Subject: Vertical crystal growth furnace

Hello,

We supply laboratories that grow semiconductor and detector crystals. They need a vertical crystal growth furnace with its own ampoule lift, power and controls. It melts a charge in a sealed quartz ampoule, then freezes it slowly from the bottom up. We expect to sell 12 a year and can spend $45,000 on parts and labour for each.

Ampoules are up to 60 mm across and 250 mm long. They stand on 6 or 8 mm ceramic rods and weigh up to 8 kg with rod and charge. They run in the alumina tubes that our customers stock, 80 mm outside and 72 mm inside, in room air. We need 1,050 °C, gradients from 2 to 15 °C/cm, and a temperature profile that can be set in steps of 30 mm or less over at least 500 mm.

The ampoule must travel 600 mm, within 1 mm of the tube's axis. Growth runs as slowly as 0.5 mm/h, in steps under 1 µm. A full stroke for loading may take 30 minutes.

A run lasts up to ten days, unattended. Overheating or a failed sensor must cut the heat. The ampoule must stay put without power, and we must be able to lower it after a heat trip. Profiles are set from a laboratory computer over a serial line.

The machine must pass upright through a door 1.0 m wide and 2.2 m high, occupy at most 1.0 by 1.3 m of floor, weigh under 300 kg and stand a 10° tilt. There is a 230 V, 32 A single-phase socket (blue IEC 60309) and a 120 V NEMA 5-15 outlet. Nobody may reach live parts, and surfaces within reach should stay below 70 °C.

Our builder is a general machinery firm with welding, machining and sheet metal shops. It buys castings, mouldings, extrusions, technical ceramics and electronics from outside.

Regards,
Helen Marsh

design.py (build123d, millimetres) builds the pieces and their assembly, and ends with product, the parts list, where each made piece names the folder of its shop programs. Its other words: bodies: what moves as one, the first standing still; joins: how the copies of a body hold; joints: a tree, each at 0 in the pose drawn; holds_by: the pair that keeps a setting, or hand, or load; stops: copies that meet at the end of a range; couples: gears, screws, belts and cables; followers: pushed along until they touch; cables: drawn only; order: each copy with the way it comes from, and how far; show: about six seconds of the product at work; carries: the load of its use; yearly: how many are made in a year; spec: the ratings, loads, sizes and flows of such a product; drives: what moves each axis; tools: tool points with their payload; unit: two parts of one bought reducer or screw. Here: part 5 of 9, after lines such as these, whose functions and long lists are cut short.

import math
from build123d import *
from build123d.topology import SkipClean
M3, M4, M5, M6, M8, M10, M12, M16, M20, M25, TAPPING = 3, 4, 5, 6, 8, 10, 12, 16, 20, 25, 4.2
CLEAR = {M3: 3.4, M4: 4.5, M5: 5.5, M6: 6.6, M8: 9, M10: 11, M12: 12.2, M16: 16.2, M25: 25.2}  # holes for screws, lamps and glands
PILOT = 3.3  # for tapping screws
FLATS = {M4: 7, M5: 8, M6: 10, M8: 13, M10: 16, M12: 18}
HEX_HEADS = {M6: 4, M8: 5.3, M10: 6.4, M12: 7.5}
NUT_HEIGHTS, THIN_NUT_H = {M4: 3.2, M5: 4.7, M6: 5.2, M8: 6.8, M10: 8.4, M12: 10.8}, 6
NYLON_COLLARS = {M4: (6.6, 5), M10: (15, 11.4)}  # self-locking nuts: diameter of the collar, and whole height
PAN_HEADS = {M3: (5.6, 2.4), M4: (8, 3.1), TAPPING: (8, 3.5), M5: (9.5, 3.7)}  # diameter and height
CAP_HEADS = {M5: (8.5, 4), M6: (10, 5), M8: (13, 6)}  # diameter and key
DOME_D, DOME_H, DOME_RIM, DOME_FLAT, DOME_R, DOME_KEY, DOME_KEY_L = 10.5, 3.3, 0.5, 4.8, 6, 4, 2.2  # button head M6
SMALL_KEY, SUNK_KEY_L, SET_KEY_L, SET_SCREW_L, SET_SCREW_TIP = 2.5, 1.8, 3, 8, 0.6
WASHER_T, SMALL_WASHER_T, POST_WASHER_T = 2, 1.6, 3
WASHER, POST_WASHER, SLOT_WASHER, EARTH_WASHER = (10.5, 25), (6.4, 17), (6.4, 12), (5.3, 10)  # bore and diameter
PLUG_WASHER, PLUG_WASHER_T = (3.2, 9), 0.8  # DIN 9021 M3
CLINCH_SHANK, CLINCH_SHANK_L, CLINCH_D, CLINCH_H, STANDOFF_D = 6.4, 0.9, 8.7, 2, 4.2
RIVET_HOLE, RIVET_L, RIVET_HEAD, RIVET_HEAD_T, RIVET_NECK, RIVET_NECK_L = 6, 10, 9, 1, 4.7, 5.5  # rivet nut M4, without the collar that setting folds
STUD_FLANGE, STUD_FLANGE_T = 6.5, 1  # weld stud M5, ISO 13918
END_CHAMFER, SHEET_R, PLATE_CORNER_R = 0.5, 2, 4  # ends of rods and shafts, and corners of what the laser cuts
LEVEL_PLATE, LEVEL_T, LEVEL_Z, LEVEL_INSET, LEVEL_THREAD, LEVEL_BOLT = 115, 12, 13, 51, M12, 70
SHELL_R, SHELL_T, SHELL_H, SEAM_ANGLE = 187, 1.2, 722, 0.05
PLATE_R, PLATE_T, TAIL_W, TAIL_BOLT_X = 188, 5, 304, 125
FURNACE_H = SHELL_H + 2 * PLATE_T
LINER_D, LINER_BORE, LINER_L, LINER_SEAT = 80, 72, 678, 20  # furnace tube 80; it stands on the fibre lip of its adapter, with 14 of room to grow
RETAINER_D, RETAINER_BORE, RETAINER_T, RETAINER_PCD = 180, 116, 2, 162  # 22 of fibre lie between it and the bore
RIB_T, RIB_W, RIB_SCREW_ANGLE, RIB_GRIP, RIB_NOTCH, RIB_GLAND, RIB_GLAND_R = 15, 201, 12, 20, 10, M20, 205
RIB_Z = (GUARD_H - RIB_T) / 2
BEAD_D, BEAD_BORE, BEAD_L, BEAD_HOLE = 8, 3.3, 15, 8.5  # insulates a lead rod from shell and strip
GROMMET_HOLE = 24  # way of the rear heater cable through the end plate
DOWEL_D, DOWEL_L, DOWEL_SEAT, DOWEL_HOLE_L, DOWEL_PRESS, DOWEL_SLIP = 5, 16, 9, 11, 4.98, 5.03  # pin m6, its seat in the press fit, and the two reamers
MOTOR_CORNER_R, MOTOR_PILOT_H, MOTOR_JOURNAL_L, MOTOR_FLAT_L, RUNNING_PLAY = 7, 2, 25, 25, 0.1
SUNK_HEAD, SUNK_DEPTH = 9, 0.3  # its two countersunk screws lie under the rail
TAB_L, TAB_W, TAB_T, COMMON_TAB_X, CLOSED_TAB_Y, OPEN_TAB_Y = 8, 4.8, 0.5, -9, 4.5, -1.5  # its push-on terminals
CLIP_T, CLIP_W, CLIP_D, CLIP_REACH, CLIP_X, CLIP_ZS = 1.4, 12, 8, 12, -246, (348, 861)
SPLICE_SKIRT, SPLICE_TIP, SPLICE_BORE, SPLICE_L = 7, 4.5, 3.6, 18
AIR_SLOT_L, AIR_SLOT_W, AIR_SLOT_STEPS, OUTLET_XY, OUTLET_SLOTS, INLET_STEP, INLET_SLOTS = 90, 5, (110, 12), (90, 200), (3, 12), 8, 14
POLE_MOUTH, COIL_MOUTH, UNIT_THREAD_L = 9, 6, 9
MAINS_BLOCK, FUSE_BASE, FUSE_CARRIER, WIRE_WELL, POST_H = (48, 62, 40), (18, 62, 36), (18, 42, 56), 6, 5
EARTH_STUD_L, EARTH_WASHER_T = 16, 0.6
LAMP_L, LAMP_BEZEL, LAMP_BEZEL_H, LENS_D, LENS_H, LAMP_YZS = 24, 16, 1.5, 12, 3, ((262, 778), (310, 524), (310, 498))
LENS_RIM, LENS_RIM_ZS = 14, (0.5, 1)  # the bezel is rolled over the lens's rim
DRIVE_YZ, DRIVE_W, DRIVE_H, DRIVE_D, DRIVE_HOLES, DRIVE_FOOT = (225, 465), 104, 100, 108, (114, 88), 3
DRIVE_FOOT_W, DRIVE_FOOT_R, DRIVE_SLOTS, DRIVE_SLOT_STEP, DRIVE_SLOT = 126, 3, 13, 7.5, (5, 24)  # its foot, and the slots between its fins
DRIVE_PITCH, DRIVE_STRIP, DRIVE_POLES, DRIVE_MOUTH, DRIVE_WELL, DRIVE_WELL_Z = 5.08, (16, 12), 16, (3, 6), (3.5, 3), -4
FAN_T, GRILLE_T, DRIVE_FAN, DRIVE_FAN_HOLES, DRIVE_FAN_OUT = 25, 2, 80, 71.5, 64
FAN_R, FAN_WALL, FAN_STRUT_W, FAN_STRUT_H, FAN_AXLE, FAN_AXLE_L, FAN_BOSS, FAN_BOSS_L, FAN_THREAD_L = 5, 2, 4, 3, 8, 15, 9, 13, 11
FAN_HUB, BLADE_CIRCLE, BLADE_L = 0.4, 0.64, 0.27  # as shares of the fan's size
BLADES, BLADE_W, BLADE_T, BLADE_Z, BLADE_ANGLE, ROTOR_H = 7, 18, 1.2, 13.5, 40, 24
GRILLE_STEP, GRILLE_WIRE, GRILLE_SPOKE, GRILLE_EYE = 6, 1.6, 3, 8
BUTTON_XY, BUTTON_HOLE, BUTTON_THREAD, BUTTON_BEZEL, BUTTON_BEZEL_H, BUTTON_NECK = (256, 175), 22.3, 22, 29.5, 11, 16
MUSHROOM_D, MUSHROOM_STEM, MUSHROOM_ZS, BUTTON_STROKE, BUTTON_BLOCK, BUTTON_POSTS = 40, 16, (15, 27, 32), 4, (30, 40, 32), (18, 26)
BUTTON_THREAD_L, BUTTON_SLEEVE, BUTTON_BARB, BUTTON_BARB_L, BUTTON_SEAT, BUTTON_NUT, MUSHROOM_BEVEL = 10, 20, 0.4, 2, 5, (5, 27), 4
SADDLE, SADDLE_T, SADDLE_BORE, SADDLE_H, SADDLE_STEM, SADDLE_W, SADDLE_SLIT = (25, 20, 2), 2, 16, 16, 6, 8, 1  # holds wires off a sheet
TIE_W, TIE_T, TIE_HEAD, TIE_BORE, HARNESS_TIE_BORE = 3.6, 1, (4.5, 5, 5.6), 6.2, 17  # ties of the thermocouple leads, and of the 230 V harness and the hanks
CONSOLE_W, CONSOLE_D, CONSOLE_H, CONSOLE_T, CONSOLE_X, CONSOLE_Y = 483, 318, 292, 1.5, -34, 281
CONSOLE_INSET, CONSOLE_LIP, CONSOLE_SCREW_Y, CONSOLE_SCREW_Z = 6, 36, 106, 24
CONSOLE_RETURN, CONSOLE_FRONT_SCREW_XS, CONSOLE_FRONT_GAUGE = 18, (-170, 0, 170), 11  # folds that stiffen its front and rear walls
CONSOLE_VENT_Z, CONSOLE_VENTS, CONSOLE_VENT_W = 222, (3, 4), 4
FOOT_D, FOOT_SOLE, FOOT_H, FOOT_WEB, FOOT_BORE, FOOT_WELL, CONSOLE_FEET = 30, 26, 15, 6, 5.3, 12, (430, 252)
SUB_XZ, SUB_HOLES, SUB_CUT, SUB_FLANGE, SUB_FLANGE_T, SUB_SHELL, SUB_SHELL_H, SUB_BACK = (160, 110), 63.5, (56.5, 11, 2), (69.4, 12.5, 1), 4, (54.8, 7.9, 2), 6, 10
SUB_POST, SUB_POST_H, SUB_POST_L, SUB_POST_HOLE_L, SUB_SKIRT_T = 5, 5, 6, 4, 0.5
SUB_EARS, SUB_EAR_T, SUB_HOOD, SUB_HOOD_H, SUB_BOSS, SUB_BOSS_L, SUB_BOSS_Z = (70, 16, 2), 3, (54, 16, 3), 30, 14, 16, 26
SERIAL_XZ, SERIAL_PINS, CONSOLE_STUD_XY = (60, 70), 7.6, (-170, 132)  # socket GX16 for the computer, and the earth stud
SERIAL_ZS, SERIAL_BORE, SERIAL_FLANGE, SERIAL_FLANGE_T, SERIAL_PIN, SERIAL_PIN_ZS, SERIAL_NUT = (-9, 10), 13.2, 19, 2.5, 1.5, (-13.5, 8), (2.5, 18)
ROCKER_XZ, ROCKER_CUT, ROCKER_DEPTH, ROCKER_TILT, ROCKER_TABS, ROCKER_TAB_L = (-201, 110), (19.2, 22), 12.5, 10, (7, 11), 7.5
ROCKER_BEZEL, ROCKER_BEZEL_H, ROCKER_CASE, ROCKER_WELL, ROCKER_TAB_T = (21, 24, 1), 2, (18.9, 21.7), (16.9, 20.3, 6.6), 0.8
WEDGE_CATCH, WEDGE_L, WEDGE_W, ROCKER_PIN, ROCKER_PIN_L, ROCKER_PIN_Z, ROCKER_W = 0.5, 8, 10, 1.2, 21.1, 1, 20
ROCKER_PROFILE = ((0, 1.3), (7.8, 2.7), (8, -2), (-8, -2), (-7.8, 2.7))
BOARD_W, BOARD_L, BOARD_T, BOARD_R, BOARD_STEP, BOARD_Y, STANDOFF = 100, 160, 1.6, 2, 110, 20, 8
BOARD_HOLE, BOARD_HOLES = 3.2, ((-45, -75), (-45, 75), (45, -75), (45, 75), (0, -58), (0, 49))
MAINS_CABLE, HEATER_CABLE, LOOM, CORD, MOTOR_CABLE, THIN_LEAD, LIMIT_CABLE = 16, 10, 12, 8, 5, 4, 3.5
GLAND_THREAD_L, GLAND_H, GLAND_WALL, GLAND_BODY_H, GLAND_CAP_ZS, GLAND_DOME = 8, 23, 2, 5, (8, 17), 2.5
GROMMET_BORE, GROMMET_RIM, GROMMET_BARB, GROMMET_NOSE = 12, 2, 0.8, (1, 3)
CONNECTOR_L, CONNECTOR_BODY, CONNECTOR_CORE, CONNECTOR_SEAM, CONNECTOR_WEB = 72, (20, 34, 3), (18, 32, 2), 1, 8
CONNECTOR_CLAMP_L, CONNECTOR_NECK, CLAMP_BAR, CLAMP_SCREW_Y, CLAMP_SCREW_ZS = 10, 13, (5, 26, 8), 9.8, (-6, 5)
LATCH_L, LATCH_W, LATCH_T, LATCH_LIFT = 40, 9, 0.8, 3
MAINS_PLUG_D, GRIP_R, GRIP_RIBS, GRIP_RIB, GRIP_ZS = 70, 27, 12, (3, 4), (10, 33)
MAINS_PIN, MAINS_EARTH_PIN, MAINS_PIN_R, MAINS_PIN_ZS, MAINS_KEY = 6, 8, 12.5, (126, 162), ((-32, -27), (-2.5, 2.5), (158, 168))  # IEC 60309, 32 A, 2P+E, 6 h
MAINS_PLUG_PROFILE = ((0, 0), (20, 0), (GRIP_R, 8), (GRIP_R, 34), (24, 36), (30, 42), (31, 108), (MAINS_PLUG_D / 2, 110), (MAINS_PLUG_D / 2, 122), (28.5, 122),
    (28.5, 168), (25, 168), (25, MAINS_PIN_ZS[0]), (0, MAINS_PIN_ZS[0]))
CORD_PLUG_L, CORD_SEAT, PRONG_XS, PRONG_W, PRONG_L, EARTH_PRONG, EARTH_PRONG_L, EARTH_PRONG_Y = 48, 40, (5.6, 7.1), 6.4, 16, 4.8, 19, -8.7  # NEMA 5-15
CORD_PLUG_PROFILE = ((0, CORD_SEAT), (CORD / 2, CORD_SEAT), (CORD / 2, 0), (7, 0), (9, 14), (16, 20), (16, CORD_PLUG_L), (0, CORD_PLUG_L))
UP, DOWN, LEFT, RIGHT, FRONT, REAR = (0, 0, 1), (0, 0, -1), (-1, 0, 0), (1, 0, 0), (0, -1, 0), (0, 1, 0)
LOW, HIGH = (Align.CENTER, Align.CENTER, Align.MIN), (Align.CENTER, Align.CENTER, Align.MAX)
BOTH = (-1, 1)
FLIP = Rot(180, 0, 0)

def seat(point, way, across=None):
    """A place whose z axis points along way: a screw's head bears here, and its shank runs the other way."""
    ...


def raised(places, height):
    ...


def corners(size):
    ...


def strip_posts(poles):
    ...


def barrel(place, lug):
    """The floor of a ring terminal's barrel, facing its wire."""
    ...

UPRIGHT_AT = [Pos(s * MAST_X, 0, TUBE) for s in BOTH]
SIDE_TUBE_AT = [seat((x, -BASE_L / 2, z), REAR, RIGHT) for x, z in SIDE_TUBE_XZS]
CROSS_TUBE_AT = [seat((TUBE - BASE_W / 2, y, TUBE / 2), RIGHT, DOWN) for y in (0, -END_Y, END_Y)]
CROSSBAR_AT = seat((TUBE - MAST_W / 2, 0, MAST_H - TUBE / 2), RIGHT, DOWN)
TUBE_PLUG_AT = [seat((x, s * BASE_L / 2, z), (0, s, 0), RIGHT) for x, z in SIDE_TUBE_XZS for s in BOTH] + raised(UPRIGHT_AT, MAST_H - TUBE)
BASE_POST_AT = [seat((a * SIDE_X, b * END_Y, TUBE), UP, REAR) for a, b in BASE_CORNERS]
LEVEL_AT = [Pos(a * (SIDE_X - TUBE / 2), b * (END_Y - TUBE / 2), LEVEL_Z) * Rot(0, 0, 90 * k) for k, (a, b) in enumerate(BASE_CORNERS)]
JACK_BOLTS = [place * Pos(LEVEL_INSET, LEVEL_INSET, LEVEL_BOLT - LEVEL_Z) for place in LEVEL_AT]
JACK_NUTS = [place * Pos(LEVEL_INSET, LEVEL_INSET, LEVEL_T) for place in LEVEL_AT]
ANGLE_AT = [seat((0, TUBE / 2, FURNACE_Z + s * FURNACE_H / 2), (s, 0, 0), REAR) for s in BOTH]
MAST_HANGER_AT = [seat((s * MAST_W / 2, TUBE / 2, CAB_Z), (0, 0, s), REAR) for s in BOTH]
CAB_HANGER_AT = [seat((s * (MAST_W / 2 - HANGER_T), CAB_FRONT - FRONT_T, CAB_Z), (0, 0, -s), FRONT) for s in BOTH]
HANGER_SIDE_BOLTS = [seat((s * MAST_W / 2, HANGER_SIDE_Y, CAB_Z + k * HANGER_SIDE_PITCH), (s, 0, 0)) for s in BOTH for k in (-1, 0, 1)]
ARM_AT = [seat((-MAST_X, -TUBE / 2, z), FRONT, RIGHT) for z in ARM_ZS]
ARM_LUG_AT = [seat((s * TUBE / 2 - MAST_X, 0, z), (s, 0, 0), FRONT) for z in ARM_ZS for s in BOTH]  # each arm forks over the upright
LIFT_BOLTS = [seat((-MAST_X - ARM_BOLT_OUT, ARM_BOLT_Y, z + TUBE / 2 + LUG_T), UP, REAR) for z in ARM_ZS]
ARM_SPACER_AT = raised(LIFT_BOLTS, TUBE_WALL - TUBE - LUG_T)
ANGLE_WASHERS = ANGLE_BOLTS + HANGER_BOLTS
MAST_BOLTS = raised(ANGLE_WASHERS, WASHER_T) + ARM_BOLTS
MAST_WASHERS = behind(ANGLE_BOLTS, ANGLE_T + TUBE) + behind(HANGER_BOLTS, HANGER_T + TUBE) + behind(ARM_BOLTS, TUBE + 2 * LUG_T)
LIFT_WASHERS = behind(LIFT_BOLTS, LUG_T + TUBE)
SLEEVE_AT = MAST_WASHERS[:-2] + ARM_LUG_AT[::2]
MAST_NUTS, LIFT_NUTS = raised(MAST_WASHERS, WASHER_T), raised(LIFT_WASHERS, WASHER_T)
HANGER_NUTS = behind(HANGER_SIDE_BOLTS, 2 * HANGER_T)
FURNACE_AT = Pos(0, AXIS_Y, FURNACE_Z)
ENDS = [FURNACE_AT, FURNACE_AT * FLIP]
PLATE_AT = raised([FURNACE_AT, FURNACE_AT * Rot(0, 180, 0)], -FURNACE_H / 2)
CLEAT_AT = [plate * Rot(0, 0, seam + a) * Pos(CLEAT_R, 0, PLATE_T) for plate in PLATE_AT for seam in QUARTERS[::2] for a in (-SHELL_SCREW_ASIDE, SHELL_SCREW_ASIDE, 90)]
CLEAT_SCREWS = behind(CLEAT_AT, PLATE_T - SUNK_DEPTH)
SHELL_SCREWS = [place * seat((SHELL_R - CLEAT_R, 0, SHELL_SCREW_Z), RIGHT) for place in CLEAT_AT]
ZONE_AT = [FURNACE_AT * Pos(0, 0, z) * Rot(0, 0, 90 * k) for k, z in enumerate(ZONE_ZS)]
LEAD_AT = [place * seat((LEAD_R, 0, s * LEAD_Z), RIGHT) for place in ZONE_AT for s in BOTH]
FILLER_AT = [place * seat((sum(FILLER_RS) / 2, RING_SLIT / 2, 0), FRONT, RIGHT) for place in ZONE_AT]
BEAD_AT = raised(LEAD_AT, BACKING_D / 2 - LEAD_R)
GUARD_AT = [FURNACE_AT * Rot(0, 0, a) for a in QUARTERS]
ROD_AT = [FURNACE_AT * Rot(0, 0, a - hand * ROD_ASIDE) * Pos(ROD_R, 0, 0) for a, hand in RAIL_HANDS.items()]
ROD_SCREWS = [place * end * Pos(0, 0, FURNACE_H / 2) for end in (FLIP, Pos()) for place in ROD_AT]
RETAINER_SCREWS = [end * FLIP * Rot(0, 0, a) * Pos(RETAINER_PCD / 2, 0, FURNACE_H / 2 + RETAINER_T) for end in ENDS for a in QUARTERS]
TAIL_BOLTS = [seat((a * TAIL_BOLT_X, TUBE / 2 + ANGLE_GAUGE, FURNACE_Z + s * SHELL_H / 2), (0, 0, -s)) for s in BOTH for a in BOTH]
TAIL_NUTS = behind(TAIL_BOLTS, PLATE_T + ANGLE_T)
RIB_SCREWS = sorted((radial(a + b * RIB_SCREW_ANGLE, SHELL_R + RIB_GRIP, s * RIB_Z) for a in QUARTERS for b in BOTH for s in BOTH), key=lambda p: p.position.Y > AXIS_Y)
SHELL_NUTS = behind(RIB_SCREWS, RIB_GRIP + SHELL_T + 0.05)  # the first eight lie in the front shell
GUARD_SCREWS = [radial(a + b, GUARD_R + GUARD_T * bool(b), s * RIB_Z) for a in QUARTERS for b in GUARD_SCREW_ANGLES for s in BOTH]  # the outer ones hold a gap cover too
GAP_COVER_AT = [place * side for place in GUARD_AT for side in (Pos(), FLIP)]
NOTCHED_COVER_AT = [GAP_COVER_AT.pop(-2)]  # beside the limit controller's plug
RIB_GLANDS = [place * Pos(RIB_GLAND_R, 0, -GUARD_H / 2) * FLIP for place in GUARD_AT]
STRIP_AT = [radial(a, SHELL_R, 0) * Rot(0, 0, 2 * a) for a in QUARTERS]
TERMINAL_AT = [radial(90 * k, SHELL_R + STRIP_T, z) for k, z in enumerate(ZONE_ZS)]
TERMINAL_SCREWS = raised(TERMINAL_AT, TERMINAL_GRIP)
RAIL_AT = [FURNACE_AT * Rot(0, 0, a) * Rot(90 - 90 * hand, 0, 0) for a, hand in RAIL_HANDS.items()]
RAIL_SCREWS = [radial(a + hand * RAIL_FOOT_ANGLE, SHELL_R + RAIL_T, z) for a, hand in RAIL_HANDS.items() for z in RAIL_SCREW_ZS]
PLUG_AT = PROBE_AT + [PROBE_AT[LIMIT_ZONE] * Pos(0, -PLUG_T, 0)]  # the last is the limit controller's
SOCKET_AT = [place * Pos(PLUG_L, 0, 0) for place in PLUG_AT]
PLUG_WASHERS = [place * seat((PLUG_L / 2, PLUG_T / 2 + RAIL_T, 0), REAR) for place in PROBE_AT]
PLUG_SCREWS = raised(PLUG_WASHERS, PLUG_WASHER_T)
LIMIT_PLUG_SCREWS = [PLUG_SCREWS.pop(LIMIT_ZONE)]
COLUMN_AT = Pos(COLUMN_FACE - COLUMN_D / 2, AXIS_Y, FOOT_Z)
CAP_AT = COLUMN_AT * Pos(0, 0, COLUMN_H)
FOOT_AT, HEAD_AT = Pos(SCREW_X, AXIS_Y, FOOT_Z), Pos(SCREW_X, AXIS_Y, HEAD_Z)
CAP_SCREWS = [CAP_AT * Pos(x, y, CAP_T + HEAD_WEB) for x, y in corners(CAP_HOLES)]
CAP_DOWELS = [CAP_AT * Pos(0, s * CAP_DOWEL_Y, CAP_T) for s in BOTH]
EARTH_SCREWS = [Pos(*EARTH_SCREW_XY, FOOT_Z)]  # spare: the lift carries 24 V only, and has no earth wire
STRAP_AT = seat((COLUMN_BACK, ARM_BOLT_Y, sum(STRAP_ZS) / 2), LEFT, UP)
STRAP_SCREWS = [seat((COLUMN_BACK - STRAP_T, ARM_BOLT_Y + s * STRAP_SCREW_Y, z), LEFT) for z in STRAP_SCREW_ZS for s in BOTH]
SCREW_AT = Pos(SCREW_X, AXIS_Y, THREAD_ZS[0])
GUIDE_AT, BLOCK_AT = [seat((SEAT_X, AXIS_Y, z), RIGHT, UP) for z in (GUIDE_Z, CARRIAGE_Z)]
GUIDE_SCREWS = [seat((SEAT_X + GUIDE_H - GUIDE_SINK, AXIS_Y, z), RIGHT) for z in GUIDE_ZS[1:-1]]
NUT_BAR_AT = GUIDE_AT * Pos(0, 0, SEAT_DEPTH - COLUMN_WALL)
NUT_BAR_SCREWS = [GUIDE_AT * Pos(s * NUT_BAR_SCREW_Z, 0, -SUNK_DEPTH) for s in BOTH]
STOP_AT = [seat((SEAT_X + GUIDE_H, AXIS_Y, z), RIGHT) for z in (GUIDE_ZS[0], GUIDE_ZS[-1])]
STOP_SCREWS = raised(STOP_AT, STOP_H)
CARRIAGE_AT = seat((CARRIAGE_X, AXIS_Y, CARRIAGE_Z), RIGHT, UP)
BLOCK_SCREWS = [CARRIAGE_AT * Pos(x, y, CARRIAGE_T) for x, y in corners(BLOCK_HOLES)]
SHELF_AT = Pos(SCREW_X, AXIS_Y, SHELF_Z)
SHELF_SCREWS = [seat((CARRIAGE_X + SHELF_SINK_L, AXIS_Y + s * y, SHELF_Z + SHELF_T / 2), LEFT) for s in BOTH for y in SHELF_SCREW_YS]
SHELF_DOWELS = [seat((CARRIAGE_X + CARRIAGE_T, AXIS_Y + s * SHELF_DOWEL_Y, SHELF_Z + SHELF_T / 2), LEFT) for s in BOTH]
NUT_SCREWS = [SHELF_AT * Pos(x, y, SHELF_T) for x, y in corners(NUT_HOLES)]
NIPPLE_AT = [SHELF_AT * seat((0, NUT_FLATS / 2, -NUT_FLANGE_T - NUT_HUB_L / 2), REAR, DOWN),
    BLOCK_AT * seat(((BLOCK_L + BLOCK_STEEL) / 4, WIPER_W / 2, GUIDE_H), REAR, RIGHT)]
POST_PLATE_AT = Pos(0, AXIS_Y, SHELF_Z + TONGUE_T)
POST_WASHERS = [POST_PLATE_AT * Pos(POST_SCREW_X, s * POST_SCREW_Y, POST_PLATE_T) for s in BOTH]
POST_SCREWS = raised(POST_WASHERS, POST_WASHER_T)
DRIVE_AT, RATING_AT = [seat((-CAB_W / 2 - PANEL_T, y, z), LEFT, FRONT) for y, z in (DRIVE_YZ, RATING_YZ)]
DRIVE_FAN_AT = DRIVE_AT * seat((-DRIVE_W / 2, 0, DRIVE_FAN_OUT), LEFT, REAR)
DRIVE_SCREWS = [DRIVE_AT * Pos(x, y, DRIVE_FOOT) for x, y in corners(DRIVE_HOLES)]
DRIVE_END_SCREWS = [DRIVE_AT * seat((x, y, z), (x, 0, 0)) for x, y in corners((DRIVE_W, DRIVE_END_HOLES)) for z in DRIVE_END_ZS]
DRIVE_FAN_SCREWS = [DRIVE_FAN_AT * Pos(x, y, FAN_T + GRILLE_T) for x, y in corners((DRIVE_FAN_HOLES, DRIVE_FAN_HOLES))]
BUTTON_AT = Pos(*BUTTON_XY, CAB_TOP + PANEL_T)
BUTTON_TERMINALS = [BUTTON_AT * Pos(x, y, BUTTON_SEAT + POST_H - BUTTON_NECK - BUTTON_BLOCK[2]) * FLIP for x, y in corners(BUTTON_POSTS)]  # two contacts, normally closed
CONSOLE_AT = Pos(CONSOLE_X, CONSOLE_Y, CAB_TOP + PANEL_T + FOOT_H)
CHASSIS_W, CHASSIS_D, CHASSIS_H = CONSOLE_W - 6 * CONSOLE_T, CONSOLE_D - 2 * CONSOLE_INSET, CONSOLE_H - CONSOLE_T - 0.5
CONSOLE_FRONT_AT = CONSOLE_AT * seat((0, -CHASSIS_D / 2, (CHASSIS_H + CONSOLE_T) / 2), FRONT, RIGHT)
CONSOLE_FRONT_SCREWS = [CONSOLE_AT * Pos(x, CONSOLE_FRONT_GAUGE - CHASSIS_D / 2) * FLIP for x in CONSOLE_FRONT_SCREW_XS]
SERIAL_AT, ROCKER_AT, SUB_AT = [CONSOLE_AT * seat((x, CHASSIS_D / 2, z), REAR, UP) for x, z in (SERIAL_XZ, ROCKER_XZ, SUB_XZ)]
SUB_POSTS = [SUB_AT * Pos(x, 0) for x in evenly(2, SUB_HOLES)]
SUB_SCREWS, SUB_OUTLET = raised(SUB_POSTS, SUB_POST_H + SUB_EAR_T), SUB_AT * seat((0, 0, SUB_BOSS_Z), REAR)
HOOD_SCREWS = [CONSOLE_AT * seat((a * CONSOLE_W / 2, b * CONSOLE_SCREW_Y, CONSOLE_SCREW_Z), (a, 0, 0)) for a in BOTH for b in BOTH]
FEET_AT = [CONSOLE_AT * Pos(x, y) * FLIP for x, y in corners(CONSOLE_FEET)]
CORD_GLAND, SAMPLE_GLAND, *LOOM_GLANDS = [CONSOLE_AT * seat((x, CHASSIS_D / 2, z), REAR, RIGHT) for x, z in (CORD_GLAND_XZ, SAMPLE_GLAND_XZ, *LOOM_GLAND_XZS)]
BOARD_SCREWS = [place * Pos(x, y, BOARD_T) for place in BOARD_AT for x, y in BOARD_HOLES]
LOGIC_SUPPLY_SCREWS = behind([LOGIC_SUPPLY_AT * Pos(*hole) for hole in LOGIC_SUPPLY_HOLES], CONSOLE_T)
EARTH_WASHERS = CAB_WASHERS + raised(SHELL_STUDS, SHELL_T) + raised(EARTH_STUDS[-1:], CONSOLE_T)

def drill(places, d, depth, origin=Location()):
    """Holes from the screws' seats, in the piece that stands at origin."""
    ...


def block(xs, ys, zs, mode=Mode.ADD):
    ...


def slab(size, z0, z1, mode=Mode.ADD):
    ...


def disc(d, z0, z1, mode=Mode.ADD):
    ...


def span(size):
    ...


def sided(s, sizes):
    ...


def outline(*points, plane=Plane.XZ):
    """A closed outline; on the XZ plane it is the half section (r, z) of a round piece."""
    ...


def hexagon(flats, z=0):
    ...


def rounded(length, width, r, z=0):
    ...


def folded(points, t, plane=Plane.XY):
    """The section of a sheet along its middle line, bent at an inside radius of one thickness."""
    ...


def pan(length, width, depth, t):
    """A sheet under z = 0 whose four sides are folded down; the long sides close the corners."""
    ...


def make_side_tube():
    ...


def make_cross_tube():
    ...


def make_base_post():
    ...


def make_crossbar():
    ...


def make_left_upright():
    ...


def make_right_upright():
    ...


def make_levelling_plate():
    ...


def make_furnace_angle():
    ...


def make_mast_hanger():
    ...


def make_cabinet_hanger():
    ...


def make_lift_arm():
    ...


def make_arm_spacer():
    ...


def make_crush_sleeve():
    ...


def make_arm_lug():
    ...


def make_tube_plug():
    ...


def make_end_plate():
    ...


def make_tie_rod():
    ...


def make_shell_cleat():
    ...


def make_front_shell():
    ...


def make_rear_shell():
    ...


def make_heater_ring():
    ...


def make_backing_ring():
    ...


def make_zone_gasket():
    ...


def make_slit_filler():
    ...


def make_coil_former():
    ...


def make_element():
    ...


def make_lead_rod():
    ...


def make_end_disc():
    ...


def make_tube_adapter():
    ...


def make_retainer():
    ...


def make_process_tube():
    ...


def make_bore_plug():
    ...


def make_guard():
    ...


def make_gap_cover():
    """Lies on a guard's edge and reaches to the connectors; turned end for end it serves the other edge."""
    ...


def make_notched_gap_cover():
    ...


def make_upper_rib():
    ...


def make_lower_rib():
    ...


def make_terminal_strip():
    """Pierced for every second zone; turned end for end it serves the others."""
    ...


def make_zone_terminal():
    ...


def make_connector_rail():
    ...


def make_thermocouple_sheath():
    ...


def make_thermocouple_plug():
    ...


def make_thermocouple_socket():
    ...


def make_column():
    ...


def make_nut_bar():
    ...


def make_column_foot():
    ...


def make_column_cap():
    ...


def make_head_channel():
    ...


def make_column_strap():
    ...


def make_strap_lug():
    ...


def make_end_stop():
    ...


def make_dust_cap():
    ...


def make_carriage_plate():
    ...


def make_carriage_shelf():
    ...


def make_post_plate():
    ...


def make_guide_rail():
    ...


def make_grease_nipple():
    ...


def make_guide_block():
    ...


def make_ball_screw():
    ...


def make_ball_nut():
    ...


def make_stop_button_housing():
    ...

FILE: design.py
def make_stop_button_contacts():
    with BuildPart() as contacts:
        with Locations((0, 0, BUTTON_SEAT - BUTTON_NECK)):
            Box(*BUTTON_BLOCK, align=HIGH)
        add(make_stop_button_housing(), mode=Mode.SUBTRACT)
        disc(BUTTON_SLEEVE, -BUTTON_NECK, 0, Mode.SUBTRACT)
        drill(raised(BUTTON_TERMINALS, POST_H), WIRE_WELL, POST_H, BUTTON_AT)
    return contacts.part


def make_pilot_lamp():
    with BuildPart() as lamp:
        disc(M12, -LAMP_L, 0)
        disc(LAMP_BEZEL, 0, LAMP_BEZEL_H)
        disc(LENS_RIM, *LENS_RIM_ZS, Mode.SUBTRACT)
        disc(LENS_D, LENS_RIM_ZS[1], LAMP_BEZEL_H, Mode.SUBTRACT)
    return lamp.part


def make_lamp_lens():
    with BuildPart() as lens:
        disc(LENS_RIM, *LENS_RIM_ZS)
        disc(LENS_D, LENS_RIM_ZS[1], LAMP_BEZEL_H + LENS_H)
        fillet(lens.edges().sort_by(Axis.Z)[-1], 0.8 * LENS_H)
    return lens.part


def make_fan_frame(size, holes):
    with BuildPart() as frame:
        extrude(rounded(size, size, FAN_R), FAN_T)
        Hole(size / 2 - FAN_WALL)
        disc(FAN_HUB * size, 0, FAN_STRUT_H)
        Box(size, FAN_STRUT_W, FAN_STRUT_H, align=LOW)
        Box(FAN_STRUT_W, size, FAN_STRUT_H, align=LOW)
        disc(FAN_AXLE, 0, FAN_AXLE_L)
        drill([Pos(x, y, FAN_T) for x, y in corners((holes, holes))], CLEAR[M4], FAN_T)
    return frame.part


def make_fan_rotor(size):
    with BuildPart() as rotor:
        disc(FAN_HUB * size, FAN_STRUT_H + RUNNING_PLAY, ROTOR_H)
        with PolarLocations(BLADE_CIRCLE * size / 2, BLADES):
            with Locations(Pos(0, 0, BLADE_Z) * Rot(BLADE_ANGLE, 0, 0)):
                Box(BLADE_L * size, BLADE_W, BLADE_T)
        disc(FAN_AXLE + RUNNING_PLAY, FAN_STRUT_H, FAN_AXLE_L + RUNNING_PLAY, Mode.SUBTRACT)
    return rotor.part


def make_stepper_drive_case():
    with BuildPart() as case:
        extrude(rounded(DRIVE_FOOT_W, DRIVE_H, DRIVE_FOOT_R), DRIVE_FOOT)
        Box(DRIVE_W, DRIVE_H, DRIVE_D, align=LOW)
        with Locations((0, 0, DRIVE_D)):
            with GridLocations(1, DRIVE_SLOT_STEP, 1, DRIVE_SLOTS):
                Box(DRIVE_W, *DRIVE_SLOT, align=HIGH, mode=Mode.SUBTRACT)
        with Locations(*[DRIVE_AT.inverse() * screw for screw in raised(DRIVE_FAN_SCREWS, -GRILLE_T - FAN_T)]):  # bosses of the fan's screws
            disc(FAN_BOSS, -FAN_BOSS_L, 0)
        add(DRIVE_AT.inverse() * DRIVE_FAN_AT * make_fan_frame(DRIVE_FAN, DRIVE_FAN_HOLES))
        drill(DRIVE_SCREWS, CLEAR[M4], DRIVE_FOOT, DRIVE_AT)
        drill(DRIVE_END_SCREWS, M3, UNIT_THREAD_L, DRIVE_AT)
        drill(DRIVE_FAN_SCREWS, M4, GRILLE_T + FAN_T + FAN_THREAD_L, DRIVE_AT)
    return case.part


def make_fan_grille(size, holes):
    with BuildPart() as grille:
        with BuildSketch():
            for r in range(size // 2 - FAN_WALL, GRILLE_SPOKE, -GRILLE_STEP):
                Circle(r + GRILLE_WIRE / 2)
                Circle(r - GRILLE_WIRE / 2, mode=Mode.SUBTRACT)
            for a in (45, 135):
                Rectangle(holes * math.sqrt(2), GRILLE_SPOKE, rotation=a)
            with GridLocations(holes, holes, 2, 2):
                Circle(GRILLE_EYE / 2)
                Circle(CLEAR[M4] / 2, mode=Mode.SUBTRACT)
        extrude(amount=GRILLE_T)
    return grille.part


def make_stepper_drive_terminals(poles):
    with BuildPart() as strip:
        Box((poles + 0.5) * DRIVE_PITCH, *DRIVE_STRIP, align=LOW)
        drill(strip_posts(poles), *DRIVE_MOUTH)
        drill([pole * seat((0, -DRIVE_STRIP[0] / 2, DRIVE_WELL_Z), FRONT) for pole in strip_posts(poles)], *DRIVE_WELL)  # screw wells
    return strip.part


# ---------------------------------------------------------------- console
def make_console_chassis():
    t, wall, lip, top = CONSOLE_T, (CHASSIS_D - CONSOLE_T) / 2, CONSOLE_W / 2 - 1.5 * CONSOLE_T, CHASSIS_H - CONSOLE_T / 2
    with BuildPart() as chassis:
        extrude(folded([(-CHASSIS_D / 2, t / 2), (wall, t / 2), (wall, top), (CHASSIS_D / 2 - CONSOLE_RETURN, top)], t, Plane.YZ), CHASSIS_W / 2, both=True)
        extrude(folded([(-lip, CONSOLE_LIP), (-lip, t / 2), (lip, t / 2), (lip, CONSOLE_LIP)], t, Plane.XZ.offset(CHASSIS_D / 2)), CHASSIS_D - 2 * t, dir=REAR)
        drill(HOOD_SCREWS, PILOT, 2 * t, CONSOLE_AT)
        drill(CONSOLE_FRONT_SCREWS, CLEAR[M4], t, CONSOLE_AT)
        drill(FEET_AT, CLINCH_SHANK, t, CONSOLE_AT)
        drill(BOARD_SCREWS, STANDOFF_D, BOARD_T + STANDOFF, CONSOLE_AT)
        drill(LOGIC_SUPPLY_SCREWS, CLEAR[M3], t, CONSOLE_AT)
        drill(EARTH_WASHERS[-1:], M5, t, CONSOLE_AT)
        drill([CORD_GLAND, SERIAL_AT], CLEAR[M16], t, CONSOLE_AT)
        drill(SUB_POSTS, CLEAR[M3], t, CONSOLE_AT)
        with BuildSketch(Plane(CONSOLE_AT.inverse() * SUB_AT)):
            RectangleRounded(*SUB_CUT)
        extrude(amount=-t, mode=Mode.SUBTRACT)
        drill(LOOM_GLANDS, CLEAR[M25], t, CONSOLE_AT)
        drill([SAMPLE_GLAND], CLEAR[M12], t, CONSOLE_AT)
        with Locations(CONSOLE_AT.inverse() * ROCKER_AT):
            Box(*ROCKER_CUT, t, align=HIGH, mode=Mode.SUBTRACT)
        with BuildSketch(Plane.XZ.offset(-CHASSIS_D / 2)):  # vents in the rear wall
            with Locations((0, CONSOLE_VENT_Z)):
                with GridLocations(*AIR_SLOT_STEPS, *CONSOLE_VENTS):
                    SlotOverall(AIR_SLOT_L, CONSOLE_VENT_W)
        extrude(amount=t, mode=Mode.SUBTRACT)
    return chassis.part


def make_console_front():
    with BuildPart() as front:
        pan(CHASSIS_W, CHASSIS_H - CONSOLE_T, CONSOLE_RETURN, CONSOLE_T)
        drill(CONSOLE_FRONT_SCREWS, PILOT, 2 * CONSOLE_T, CONSOLE_FRONT_AT)
    return front.part


def make_console_hood():
    side, top = (CONSOLE_W - CONSOLE_T) / 2, CONSOLE_H - CONSOLE_T / 2
    with BuildPart() as hood:
        extrude(folded([(-side, 0), (-side, top), (side, top), (side, 0)], CONSOLE_T, Plane.XZ), CONSOLE_D / 2, both=True)
        drill(HOOD_SCREWS, CLEAR[M4], CONSOLE_T, CONSOLE_AT)
    return hood.part


def make_zone_board():
    with BuildPart() as board:
        extrude(rounded(BOARD_W, BOARD_L, BOARD_R), BOARD_T)
        drill([Pos(x, y, BOARD_T) for x, y in BOARD_HOLES], BOARD_HOLE, BOARD_T)
    return board.part


def make_rocker_switch_housing():
    edge, pin_l = ROCKER_CUT[0] / 2, ROCKER_PIN_L + RUNNING_PLAY
    wedge = ((0, 0), (edge, 0), (edge, -CONSOLE_T), (edge + WEDGE_CATCH, -CONSOLE_T), (ROCKER_CASE[0] / 2, -WEDGE_L), (0, -WEDGE_L))
    with BuildPart() as housing:
        extrude(rounded(*ROCKER_BEZEL), ROCKER_BEZEL_H)
        slab(ROCKER_CASE, -ROCKER_DEPTH, 0)
        for s in BOTH:  # these snap behind the wall
            extrude(outline(*[(s * x, z) for x, z in wedge]), WEDGE_W / 2, both=True)
        with Locations((0, 0, ROCKER_BEZEL_H)):
            Box(*ROCKER_WELL, align=HIGH, mode=Mode.SUBTRACT)
        drill([seat((0, pin_l / 2, ROCKER_PIN_Z), REAR)], ROCKER_PIN + RUNNING_PLAY, pin_l)
        with Locations(*corners(ROCKER_TABS)):
            slab((ROCKER_TAB_T, TAB_W), -ROCKER_DEPTH - ROCKER_TAB_L, -ROCKER_DEPTH)
    return housing.part


def make_rocker_switch_rocker():
    with BuildPart() as rocker:
        extrude(outline(*ROCKER_PROFILE), ROCKER_W / 2, both=True)
        Cylinder(ROCKER_PIN / 2, ROCKER_PIN_L, rotation=(90, 0, 0))
    return rocker.part


def make_serial_socket():
    with BuildPart() as socket:
        disc(M16, *SERIAL_ZS)
        disc(SERIAL_FLANGE, -CONSOLE_T - SERIAL_FLANGE_T, -CONSOLE_T)
        disc(SERIAL_BORE, 0, SERIAL_ZS[1], Mode.SUBTRACT)
        with PolarLocations(SERIAL_PINS / 2, 4):
            disc(SERIAL_PIN, *SERIAL_PIN_ZS)
    return socket.part


def make_signal_socket():
    with BuildPart() as socket:  # without its contacts and the taper of its shell
        extrude(rounded(*SUB_FLANGE, -CONSOLE_T), -SUB_FLANGE_T)
        extrude(rounded(*SUB_SHELL, -SUB_BACK), SUB_BACK + SUB_SHELL_H - CONSOLE_T)
        drill(SUB_POSTS, M3, CONSOLE_T + SUB_FLANGE_T, SUB_AT)
    return socket.part


def make_jack_post():
    with BuildPart() as stud:
        extrude(hexagon(SUB_POST), SUB_POST_H)
        disc(M3, -SUB_POST_L, 0)
        drill([Pos(0, 0, SUB_POST_H)], M3, SUB_POST_HOLE_L)
    return stud.part


def make_signal_plug():
    length, width, r = SUB_SHELL
    with BuildPart() as plug:
        extrude(rounded(*SUB_HOOD, SUB_POST_H), SUB_HOOD_H)
        fillet(plug.edges().group_by(Axis.Z)[-1], SHEET_R)
        extrude(rounded(*SUB_EARS, SUB_POST_H), SUB_EAR_T)
        for grow, mode in ((SUB_SKIRT_T, Mode.ADD), (RUNNING_PLAY, Mode.SUBTRACT)):
            extrude(rounded(length + 2 * grow, width + 2 * grow, r + grow), SUB_POST_H, mode=mode)
        with Locations(SUB_AT.inverse() * SUB_OUTLET):
            disc(SUB_BOSS, 0, SUB_BOSS_L)
            disc(HEATER_CABLE, 0, SUB_BOSS_L, Mode.SUBTRACT)
        drill(SUB_SCREWS, CLEAR[M3], SUB_EAR_T, SUB_AT)
    return plug.part


def make_rubber_foot():
    with BuildPart() as foot:
        Cone(FOOT_D / 2, FOOT_SOLE / 2, FOOT_H, align=LOW)
        with Locations((0, 0, FOOT_H)):
            CounterBoreHole(FOOT_BORE / 2, FOOT_WELL / 2, FOOT_H - FOOT_WEB)
    return foot.part


# ---------------------------------------------------------------- cable fittings
def make_gland(d, cable):
    flats, (low, high) = d + 2 * GLAND_WALL, GLAND_CAP_ZS
    with BuildPart() as gland:
        disc(d + GLAND_WALL, low, GLAND_H)
        fillet(gland.edges().sort_by(Axis.Z)[-1], GLAND_DOME)
        disc(d, -GLAND_THREAD_L, low)
        extrude(hexagon(flats), GLAND_BODY_H)
        extrude(hexagon(flats, low), high - low)
        Hole(cable / 2)
    return gland.part


def make_ring_terminal(size):
    hole, palm, t, reach, d, length = size
    with BuildPart() as lug:
        with BuildSketch():
            Circle(palm / 2)
            Polygon((0, palm / 2), (0, -palm / 2), (reach - length, -d / 3), (reach - length, d / 3), align=None)
            Circle(hole / 2, mode=Mode.SUBTRACT)
        extrude(amount=t)
        with Locations(barrel(Pos(), size)):
            disc(d, -1, length)
            disc(0.7 * d, 0, length, Mode.SUBTRACT)
    return lug.part


def make_grommet(hole, t):
    bore, r, (taper, nose) = GROMMET_BORE / 2, hole / 2, GROMMET_NOSE
    with BuildPart() as grommet:
        revolve(outline((bore, -GROMMET_RIM), (r + GROMMET_RIM, -GROMMET_RIM), (r + GROMMET_RIM, 0), (r, 0), (r, t), (r + GROMMET_BARB, t),
            (r - taper, t + nose), (bore, t + nose)))
    return grommet.part


def make_wire_saddle():
    with BuildPart() as saddle:
        extrude(rounded(*SADDLE), SADDLE_T)
        with BuildSketch(Plane.YZ):
            Rectangle(SADDLE_STEM, SADDLE_H, align=(Align.CENTER, Align.MIN))
            with Locations((0, SADDLE_H)):
                Circle(SADDLE_BORE / 2 + CLIP_T)
                Circle(SADDLE_BORE / 2, mode=Mode.SUBTRACT)
                Rectangle(SADDLE_SLIT, SADDLE_BORE, align=(Align.CENTER, Align.MIN), mode=Mode.SUBTRACT)
        extrude(amount=SADDLE_W / 2, both=True)
    return saddle.part


def make_cable_tie(bore):
    with BuildPart() as tie:
        Cylinder(bore / 2 + TIE_T, TIE_W)
        with Locations(((bore + TIE_HEAD[0]) / 2, 0)):
            Box(*TIE_HEAD)
        Hole(bore / 2)
    return tie.part


def make_wire_splice():
    with BuildPart() as splice:
        disc(SPLICE_TIP, 0, SPLICE_L)
        fillet(splice.edges().sort_by(Axis.Z)[-1], SPLICE_TIP / 3)
        disc(SPLICE_SKIRT, 0, SPLICE_L / 2)
        disc(SPLICE_BORE, 0, SPLICE_L / 2, Mode.SUBTRACT)
    return splice.part


def make_p_clip(d, reach):
    r = d / 2 + CLIP_T
    with BuildPart() as clip:
        with BuildSketch(Plane.XZ):
            Rectangle(reach + CLIP_W / 2, 2 * CLIP_T, align=Align.MIN)
            with Locations((0, r)):
                Circle(r)
                Circle(d / 2, mode=Mode.SUBTRACT)
        extrude(amount=CLIP_W / 2, both=True)
        drill([Pos(reach, 0, 2 * CLIP_T)], CLEAR[M4], 2 * CLIP_T)
    return clip.part


def make_heater_connector():
    with BuildPart() as connector:
        extrude(rounded(*CONNECTOR_BODY), CONNECTOR_L / 2 - CONNECTOR_CLAMP_L, both=True)
        extrude(rounded(*CONNECTOR_BODY) - rounded(*CONNECTOR_CORE), CONNECTOR_SEAM / 2, both=True, mode=Mode.SUBTRACT)
        drill([end * Pos(0, 0, CONNECTOR_L / 2) for end in (Pos(), FLIP)], HEATER_CABLE, (CONNECTOR_L - CONNECTOR_WEB) / 2)
    return connector.part


def make_connector_clamp():
    middle, (tip, head) = CONNECTOR_CLAMP_L - CLAMP_BAR[2] / 2, CLAMP_SCREW_ZS
    with BuildPart() as clamp:
        disc(CONNECTOR_NECK, 0, CONNECTOR_CLAMP_L)
        with Locations((0, 0, middle)):
            Box(*CLAMP_BAR)
        with Locations(*[seat((0, s * CLAMP_SCREW_Y, middle), RIGHT) for s in BOTH]):  # its two screws
            disc(PAN_HEADS[M3][0], 0, head)
            disc(M3, tip, 0)
        Hole(HEATER_CABLE / 2)
    return clamp.part

def make_connector_latch():
    t, (root, tip) = LATCH_T / 2, span(LATCH_L)
    with BuildPart() as latch:
        extrude(folded([(t, root), (t, tip / 2), (t + LATCH_LIFT, tip)], LATCH_T, Plane.XZ), LATCH_W / 2, both=True)
    return latch.part


def make_mains_plug():
    with BuildPart() as plug:
        revolve(outline(*MAINS_PLUG_PROFILE))
        with PolarLocations(GRIP_R, GRIP_RIBS):
            slab(GRIP_RIB, *GRIP_ZS)
        with PolarLocations(MAINS_PIN_R, 2, -60, 240):
            disc(MAINS_PIN, *MAINS_PIN_ZS)
        with Locations((-MAINS_PIN_R, 0)):
            disc(MAINS_EARTH_PIN, *MAINS_PIN_ZS)
        block(*MAINS_KEY)
    return plug.part


def make_cord_plug():
    with BuildPart() as plug:
        revolve(outline(*CORD_PLUG_PROFILE))
        for s in BOTH:
            block(sided(s, PRONG_XS), (0, PRONG_W), (CORD_PLUG_L, CORD_PLUG_L + PRONG_L))
        with Locations((0, EARTH_PRONG_Y)):
            disc(EARTH_PRONG, CORD_PLUG_L, CORD_PLUG_L + EARTH_PRONG_L)
    return plug.part


# ---------------------------------------------------------------- standard parts
def hex_bevel(flats):
    """The cone that takes the corners off a hexagon: its two radii and its height."""
    return 0.49 * flats, 0.6 * flats, 0.06 * flats


def hex_body(flats, height):
    face, corner, edge = hex_bevel(flats)
    extrude(hexagon(flats), height)
    revolve(outline((0, 0), (face, 0), (corner, edge), (corner, height - edge), (face, height), (0, height)), mode=Mode.INTERSECT)


def make_hex_bolt(d, length):
    with BuildPart() as bolt:
        hex_body(FLATS[d], HEX_HEADS[d])
        disc(d, -length, 0)
    return bolt.part


def make_nut(d, height=None, flats=None):
    with BuildPart() as nut:
        hex_body(flats or FLATS[d], height or NUT_HEIGHTS[d])
        Hole(d / 2)
    return nut.part


def make_locking_nut(d):
    collar, height = NYLON_COLLARS[d]
    with BuildPart() as nut:
        hex_body(FLATS[d], NUT_HEIGHTS[d])
        disc(collar, NUT_HEIGHTS[d], height)
        fillet(nut.edges().sort_by(Axis.Z)[-1], d / 9)
        Hole(d / 2)
    return nut.part


def make_pan_screw(d, length):
    head, high = PAN_HEADS[d]
    with BuildPart() as screw:
        disc(head, 0, high)
        fillet(screw.edges().sort_by(Axis.Z)[-1], 0.55 * high)
        disc(d, -length, 0)
        block(span(d), span(d / 5), (high / 3, high), Mode.SUBTRACT)
        block(span(d / 5), span(d), (high / 3, high), Mode.SUBTRACT)
    return screw.part


def make_cap_screw(d, length):
    head, key = CAP_HEADS[d]
    with BuildPart() as screw:
        disc(head, 0, d)
        chamfer(screw.edges().sort_by(Axis.Z)[-1], d / 10)
        disc(d, -length, 0)
        extrude(hexagon(key, d), -0.55 * d, mode=Mode.SUBTRACT)
    return screw.part


def make_button_screw(length):
    crown, rim = (DOME_FLAT / 2, DOME_H), (DOME_D / 2, DOME_RIM)
    with BuildPart() as screw:
        with BuildSketch(Plane.XZ):
            with BuildLine():
                Polyline(crown, (0, DOME_H), (0, -length), (M6 / 2, -length), (M6 / 2, 0), (DOME_D / 2, 0), rim)
                RadiusArc(crown, rim, DOME_R)
            make_face()
        revolve()
        extrude(hexagon(DOME_KEY, DOME_H), -DOME_KEY_L, mode=Mode.SUBTRACT)
    return screw.part


def make_sunk_screw(d, length):
    with BuildPart() as screw:
        revolve(outline((0, 0), (SUNK_HEAD / 2, 0), (d / 2, (d - SUNK_HEAD) / 2), (d / 2, -length), (0, -length)))
        extrude(hexagon(SMALL_KEY), -SUNK_KEY_L, mode=Mode.SUBTRACT)
    return screw.part


def make_dowel():
    with BuildPart() as pin:
        disc(DOWEL_D, 0, DOWEL_L)
        chamfer(pin.edges().filter_by(GeomType.CIRCLE), END_CHAMFER)
    return pin.part


def make_set_screw():
    with BuildPart() as screw:
        disc(M5, -SET_SCREW_L, 0)
        chamfer(screw.edges().sort_by(Axis.Z)[0], SET_SCREW_TIP)
        extrude(hexagon(SMALL_KEY), -SET_KEY_L, mode=Mode.SUBTRACT)
    return screw.part


def make_earth_stud():
    with BuildPart() as stud:
        disc(M5, 0, EARTH_STUD_L)
    return stud.part


def make_weld_stud():
    with BuildPart() as stud:
        disc(STUD_FLANGE, 0, STUD_FLANGE_T)
        disc(M5, 0, EARTH_STUD_L)
    return stud.part


def make_rivet_nut():
    with BuildPart() as nut:
        disc(RIVET_HEAD, 0, RIVET_HEAD_T)
        disc(RIVET_HOLE, -RIVET_L, 0)
        disc(RIVET_NECK, -RIVET_NECK_L, RIVET_HEAD_T, Mode.SUBTRACT)
        Hole(M4 / 2)
    return nut.part


def make_clinch_nut():
    with BuildPart() as nut:
        disc(CLINCH_D, 0, CLINCH_H)
        disc(CLINCH_SHANK, -CLINCH_SHANK_L, 0)
        Hole(M5 / 2)
    return nut.part


def make_ring(bore, d, height):
    with BuildPart() as ring:
        disc(d, 0, height)
        Hole(bore / 2)
    return ring.part


# ---------------------------------------------------------------- assembly
def placed(piece, places):
    return [place * piece for place in places]


if __name__ == "__main__":
    assembly = Compound(children=[
        *placed(make_side_tube(), SIDE_TUBE_AT),  # Side tube
        *placed(make_cross_tube(), CROSS_TUBE_AT),  # Cross tube
        *placed(make_base_post(), BASE_POST_AT),  # Base post
        UPRIGHT_AT[0] * make_left_upright(),  # Left upright-1
        UPRIGHT_AT[1] * make_right_upright(),  # Right upright-1
        CROSSBAR_AT * make_crossbar(),  # Crossbar-1
        *placed(make_levelling_plate(), LEVEL_AT),  # Levelling plate
        *placed(make_hex_bolt(LEVEL_THREAD, LEVEL_BOLT), JACK_BOLTS),  # Jack bolt
        *placed(make_nut(LEVEL_THREAD), JACK_NUTS),  # Jack nut
        *placed(make_tube_plug(), TUBE_PLUG_AT),  # Tube plug
        *placed(make_furnace_angle(), ANGLE_AT),  # Furnace angle
        *placed(make_mast_hanger(), MAST_HANGER_AT),  # Mast hanger
        *placed(make_cabinet_hanger(), CAB_HANGER_AT),  # Cabinet hanger
        *placed(make_lift_arm(), ARM_AT),  # Lift arm
        *placed(make_arm_lug(), ARM_LUG_AT),  # Arm lug
        *placed(make_arm_spacer(), ARM_SPACER_AT),  # Arm spacer
        *placed(make_crush_sleeve(), SLEEVE_AT),  # Crush sleeve
        *placed(make_hex_bolt(M10, 75), MAST_BOLTS),  # Mast bolt
        *placed(make_ring(*WASHER, WASHER_T), ANGLE_WASHERS),  # Angle washer
        *placed(make_ring(*WASHER, WASHER_T), MAST_WASHERS),  # Mast washer
        *placed(make_nut(M10), MAST_NUTS),  # Mast nut
        *placed(make_hex_bolt(M10, 75), LIFT_BOLTS),  # Lift bolt
        *placed(make_ring(*WASHER, WASHER_T), LIFT_WASHERS),  # Lift washer
        *placed(make_nut(M10), LIFT_NUTS),  # Lift nut
        *placed(make_hex_bolt(M8, 20), HANGER_SIDE_BOLTS),  # Hanger bolt
        *placed(make_nut(M8), HANGER_NUTS),  # Hanger nut

        *placed(make_end_plate(), PLATE_AT),  # End plate
        *placed(make_cap_screw(M8, 25), TAIL_BOLTS),  # Tail bolt
        *placed(make_nut(M8), TAIL_NUTS),  # Tail nut
        *placed(make_tie_rod(), ROD_AT),  # Tie rod
        *placed(make_button_screw(16), ROD_SCREWS),  # Rod screw
        *placed(make_shell_cleat(), CLEAT_AT),  # Shell cleat
        *placed(make_sunk_screw(M4, 12), CLEAT_SCREWS),  # Cleat screw
        *placed(make_pan_screw(M4, 10), SHELL_SCREWS),  # Shell screw
        FURNACE_AT * make_front_shell(),  # Front shell-1
        FURNACE_AT * make_rear_shell(),  # Rear shell-1
        *placed(make_clinch_nut(), SHELL_NUTS),  # Shell nut
        *placed(make_heater_ring(), ZONE_AT),  # Heater ring
        *placed(make_backing_ring(), ZONE_AT),  # Backing ring
        *placed(make_zone_gasket(), ZONE_AT),  # Zone gasket
        *placed(make_slit_filler(), FILLER_AT),  # Slit filler
        *placed(make_coil_former(), ZONE_AT),  # Coil former
        *placed(make_element(), ZONE_AT),  # Element
        *placed(make_lead_rod(), LEAD_AT),  # Lead rod
        *placed(make_ring(BEAD_BORE, BEAD_D, BEAD_L), BEAD_AT),  # Lead bead
        *placed(make_end_disc(), raised(ENDS, -SHELL_H / 2)),  # End disc
        *placed(make_tube_adapter(), raised(ENDS, -FURNACE_H / 2)),  # Tube adapter
        *placed(make_retainer(), raised(ENDS, -FURNACE_H / 2 - RETAINER_T)),  # Retainer
        *placed(make_pan_screw(M4, 6), RETAINER_SCREWS),  # Retainer screw
        PLATE_AT[0] * Pos(0, 0, LINER_SEAT) * make_process_tube(),  # Process tube-1
        FURNACE_AT * Pos(0, 0, FURNACE_H / 2) * make_bore_plug(),  # Bore plug-1
        *placed(make_terminal_strip(), STRIP_AT),  # Terminal strip
        *placed(make_zone_terminal(), TERMINAL_AT),  # Zone terminal
        *placed(make_pan_screw(M4, 16), TERMINAL_SCREWS),  # Terminal screw
        *placed(make_lower_rib(), raised(GUARD_AT, -RIB_Z)),  # Lower rib
        *placed(make_upper_rib(), raised(GUARD_AT, RIB_Z)),  # Upper rib
        *placed(make_cap_screw(M5, 25), RIB_SCREWS),  # Rib screw
        *placed(make_gland(RIB_GLAND, HEATER_CABLE), RIB_GLANDS),  # Rib gland
        PLATE_AT[0] * Pos(0, RIB_GLAND_R) * make_grommet(GROMMET_HOLE, PLATE_T),  # Grommet-1
        *placed(make_gap_cover(), GAP_COVER_AT),  # Gap cover
        *placed(make_notched_gap_cover(), NOTCHED_COVER_AT),  # Notched gap cover
        *placed(make_guard(), GUARD_AT),  # Guard
        *placed(make_pan_screw(M4, 8), GUARD_SCREWS),  # Guard screw
        *placed(make_connector_rail(), RAIL_AT),  # Connector rail
        *placed(make_pan_screw(TAPPING, 9.5), RAIL_SCREWS),  # Rail screw
        *placed(make_thermocouple_sheath(), PLUG_AT),  # Thermocouple sheath
        *placed(make_thermocouple_plug(), PLUG_AT),  # Thermocouple plug
        *placed(make_thermocouple_socket(), SOCKET_AT),  # Thermocouple socket
        *placed(make_ring(*PLUG_WASHER, PLUG_WASHER_T), PLUG_WASHERS),  # Plug washer
        *placed(make_pan_screw(M3, 8), PLUG_SCREWS),  # Plug screw
        *placed(make_pan_screw(M3, 16), LIMIT_PLUG_SCREWS),  # Twin plug screw

        FOOT_AT * make_column_foot(),  # Column foot-1
        FOOT_AT * make_dust_cap(),  # Dust cap-1
        COLUMN_AT * make_column(),  # Column-1
        NUT_BAR_AT * make_nut_bar(),  # Nut bar-1
        *placed(make_sunk_screw(M4, 12), NUT_BAR_SCREWS),  # Nut bar screw
        CAP_AT * make_column_cap(),  # Column cap-1
        *placed(make_dowel(), raised(CAP_DOWELS, -DOWEL_SEAT)),  # Cap dowel
        HEAD_AT * make_head_channel(),  # Head channel-1
        *placed(make_cap_screw(M6, 16), CAP_SCREWS),  # Head screw
        *placed(make_pan_screw(M5, 20), EARTH_SCREWS),  # Earth screw
        STRAP_AT * make_column_strap(),  # Column strap-1
        *placed(make_strap_lug(), LIFT_BOLTS),  # Strap lug
        *placed(make_button_screw(12), STRAP_SCREWS),  # Strap screw
        GUIDE_AT * make_guide_rail(),  # Guide rail-1
        BLOCK_AT * make_guide_block(),  # Guide block-1
        *placed(make_cap_screw(M5, 20), GUIDE_SCREWS),  # Guide screw
        *placed(make_end_stop(), STOP_AT),  # End stop
        *placed(make_cap_screw(M5, 40), STOP_SCREWS),  # Stop screw
        CARRIAGE_AT * make_carriage_plate(),  # Carriage plate-1
        *placed(make_cap_screw(M6, 25), BLOCK_SCREWS),  # Block screw
        SHELF_AT * make_carriage_shelf(),  # Carriage shelf-1
        *placed(make_dowel(), raised(SHELF_DOWELS, -DOWEL_SEAT)),  # Shelf dowel
        *placed(make_cap_screw(M8, 25), SHELF_SCREWS),  # Shelf screw
        SCREW_AT * make_ball_screw(),  # Ball screw-1
        SHELF_AT * make_ball_nut(),  # Ball nut-1
        *placed(make_grease_nipple(), NIPPLE_AT),  # Grease nipple
        *placed(make_button_screw(30), NUT_SCREWS),  # Flange screw
        POST_PLATE_AT * make_post_plate(),  # Post plate-1
        *placed(make_ring(*POST_WASHER, POST_WASHER_T), POST_WASHERS),  # Post washer
        *placed(make_button_screw(25), POST_SCREWS),  # Post screw
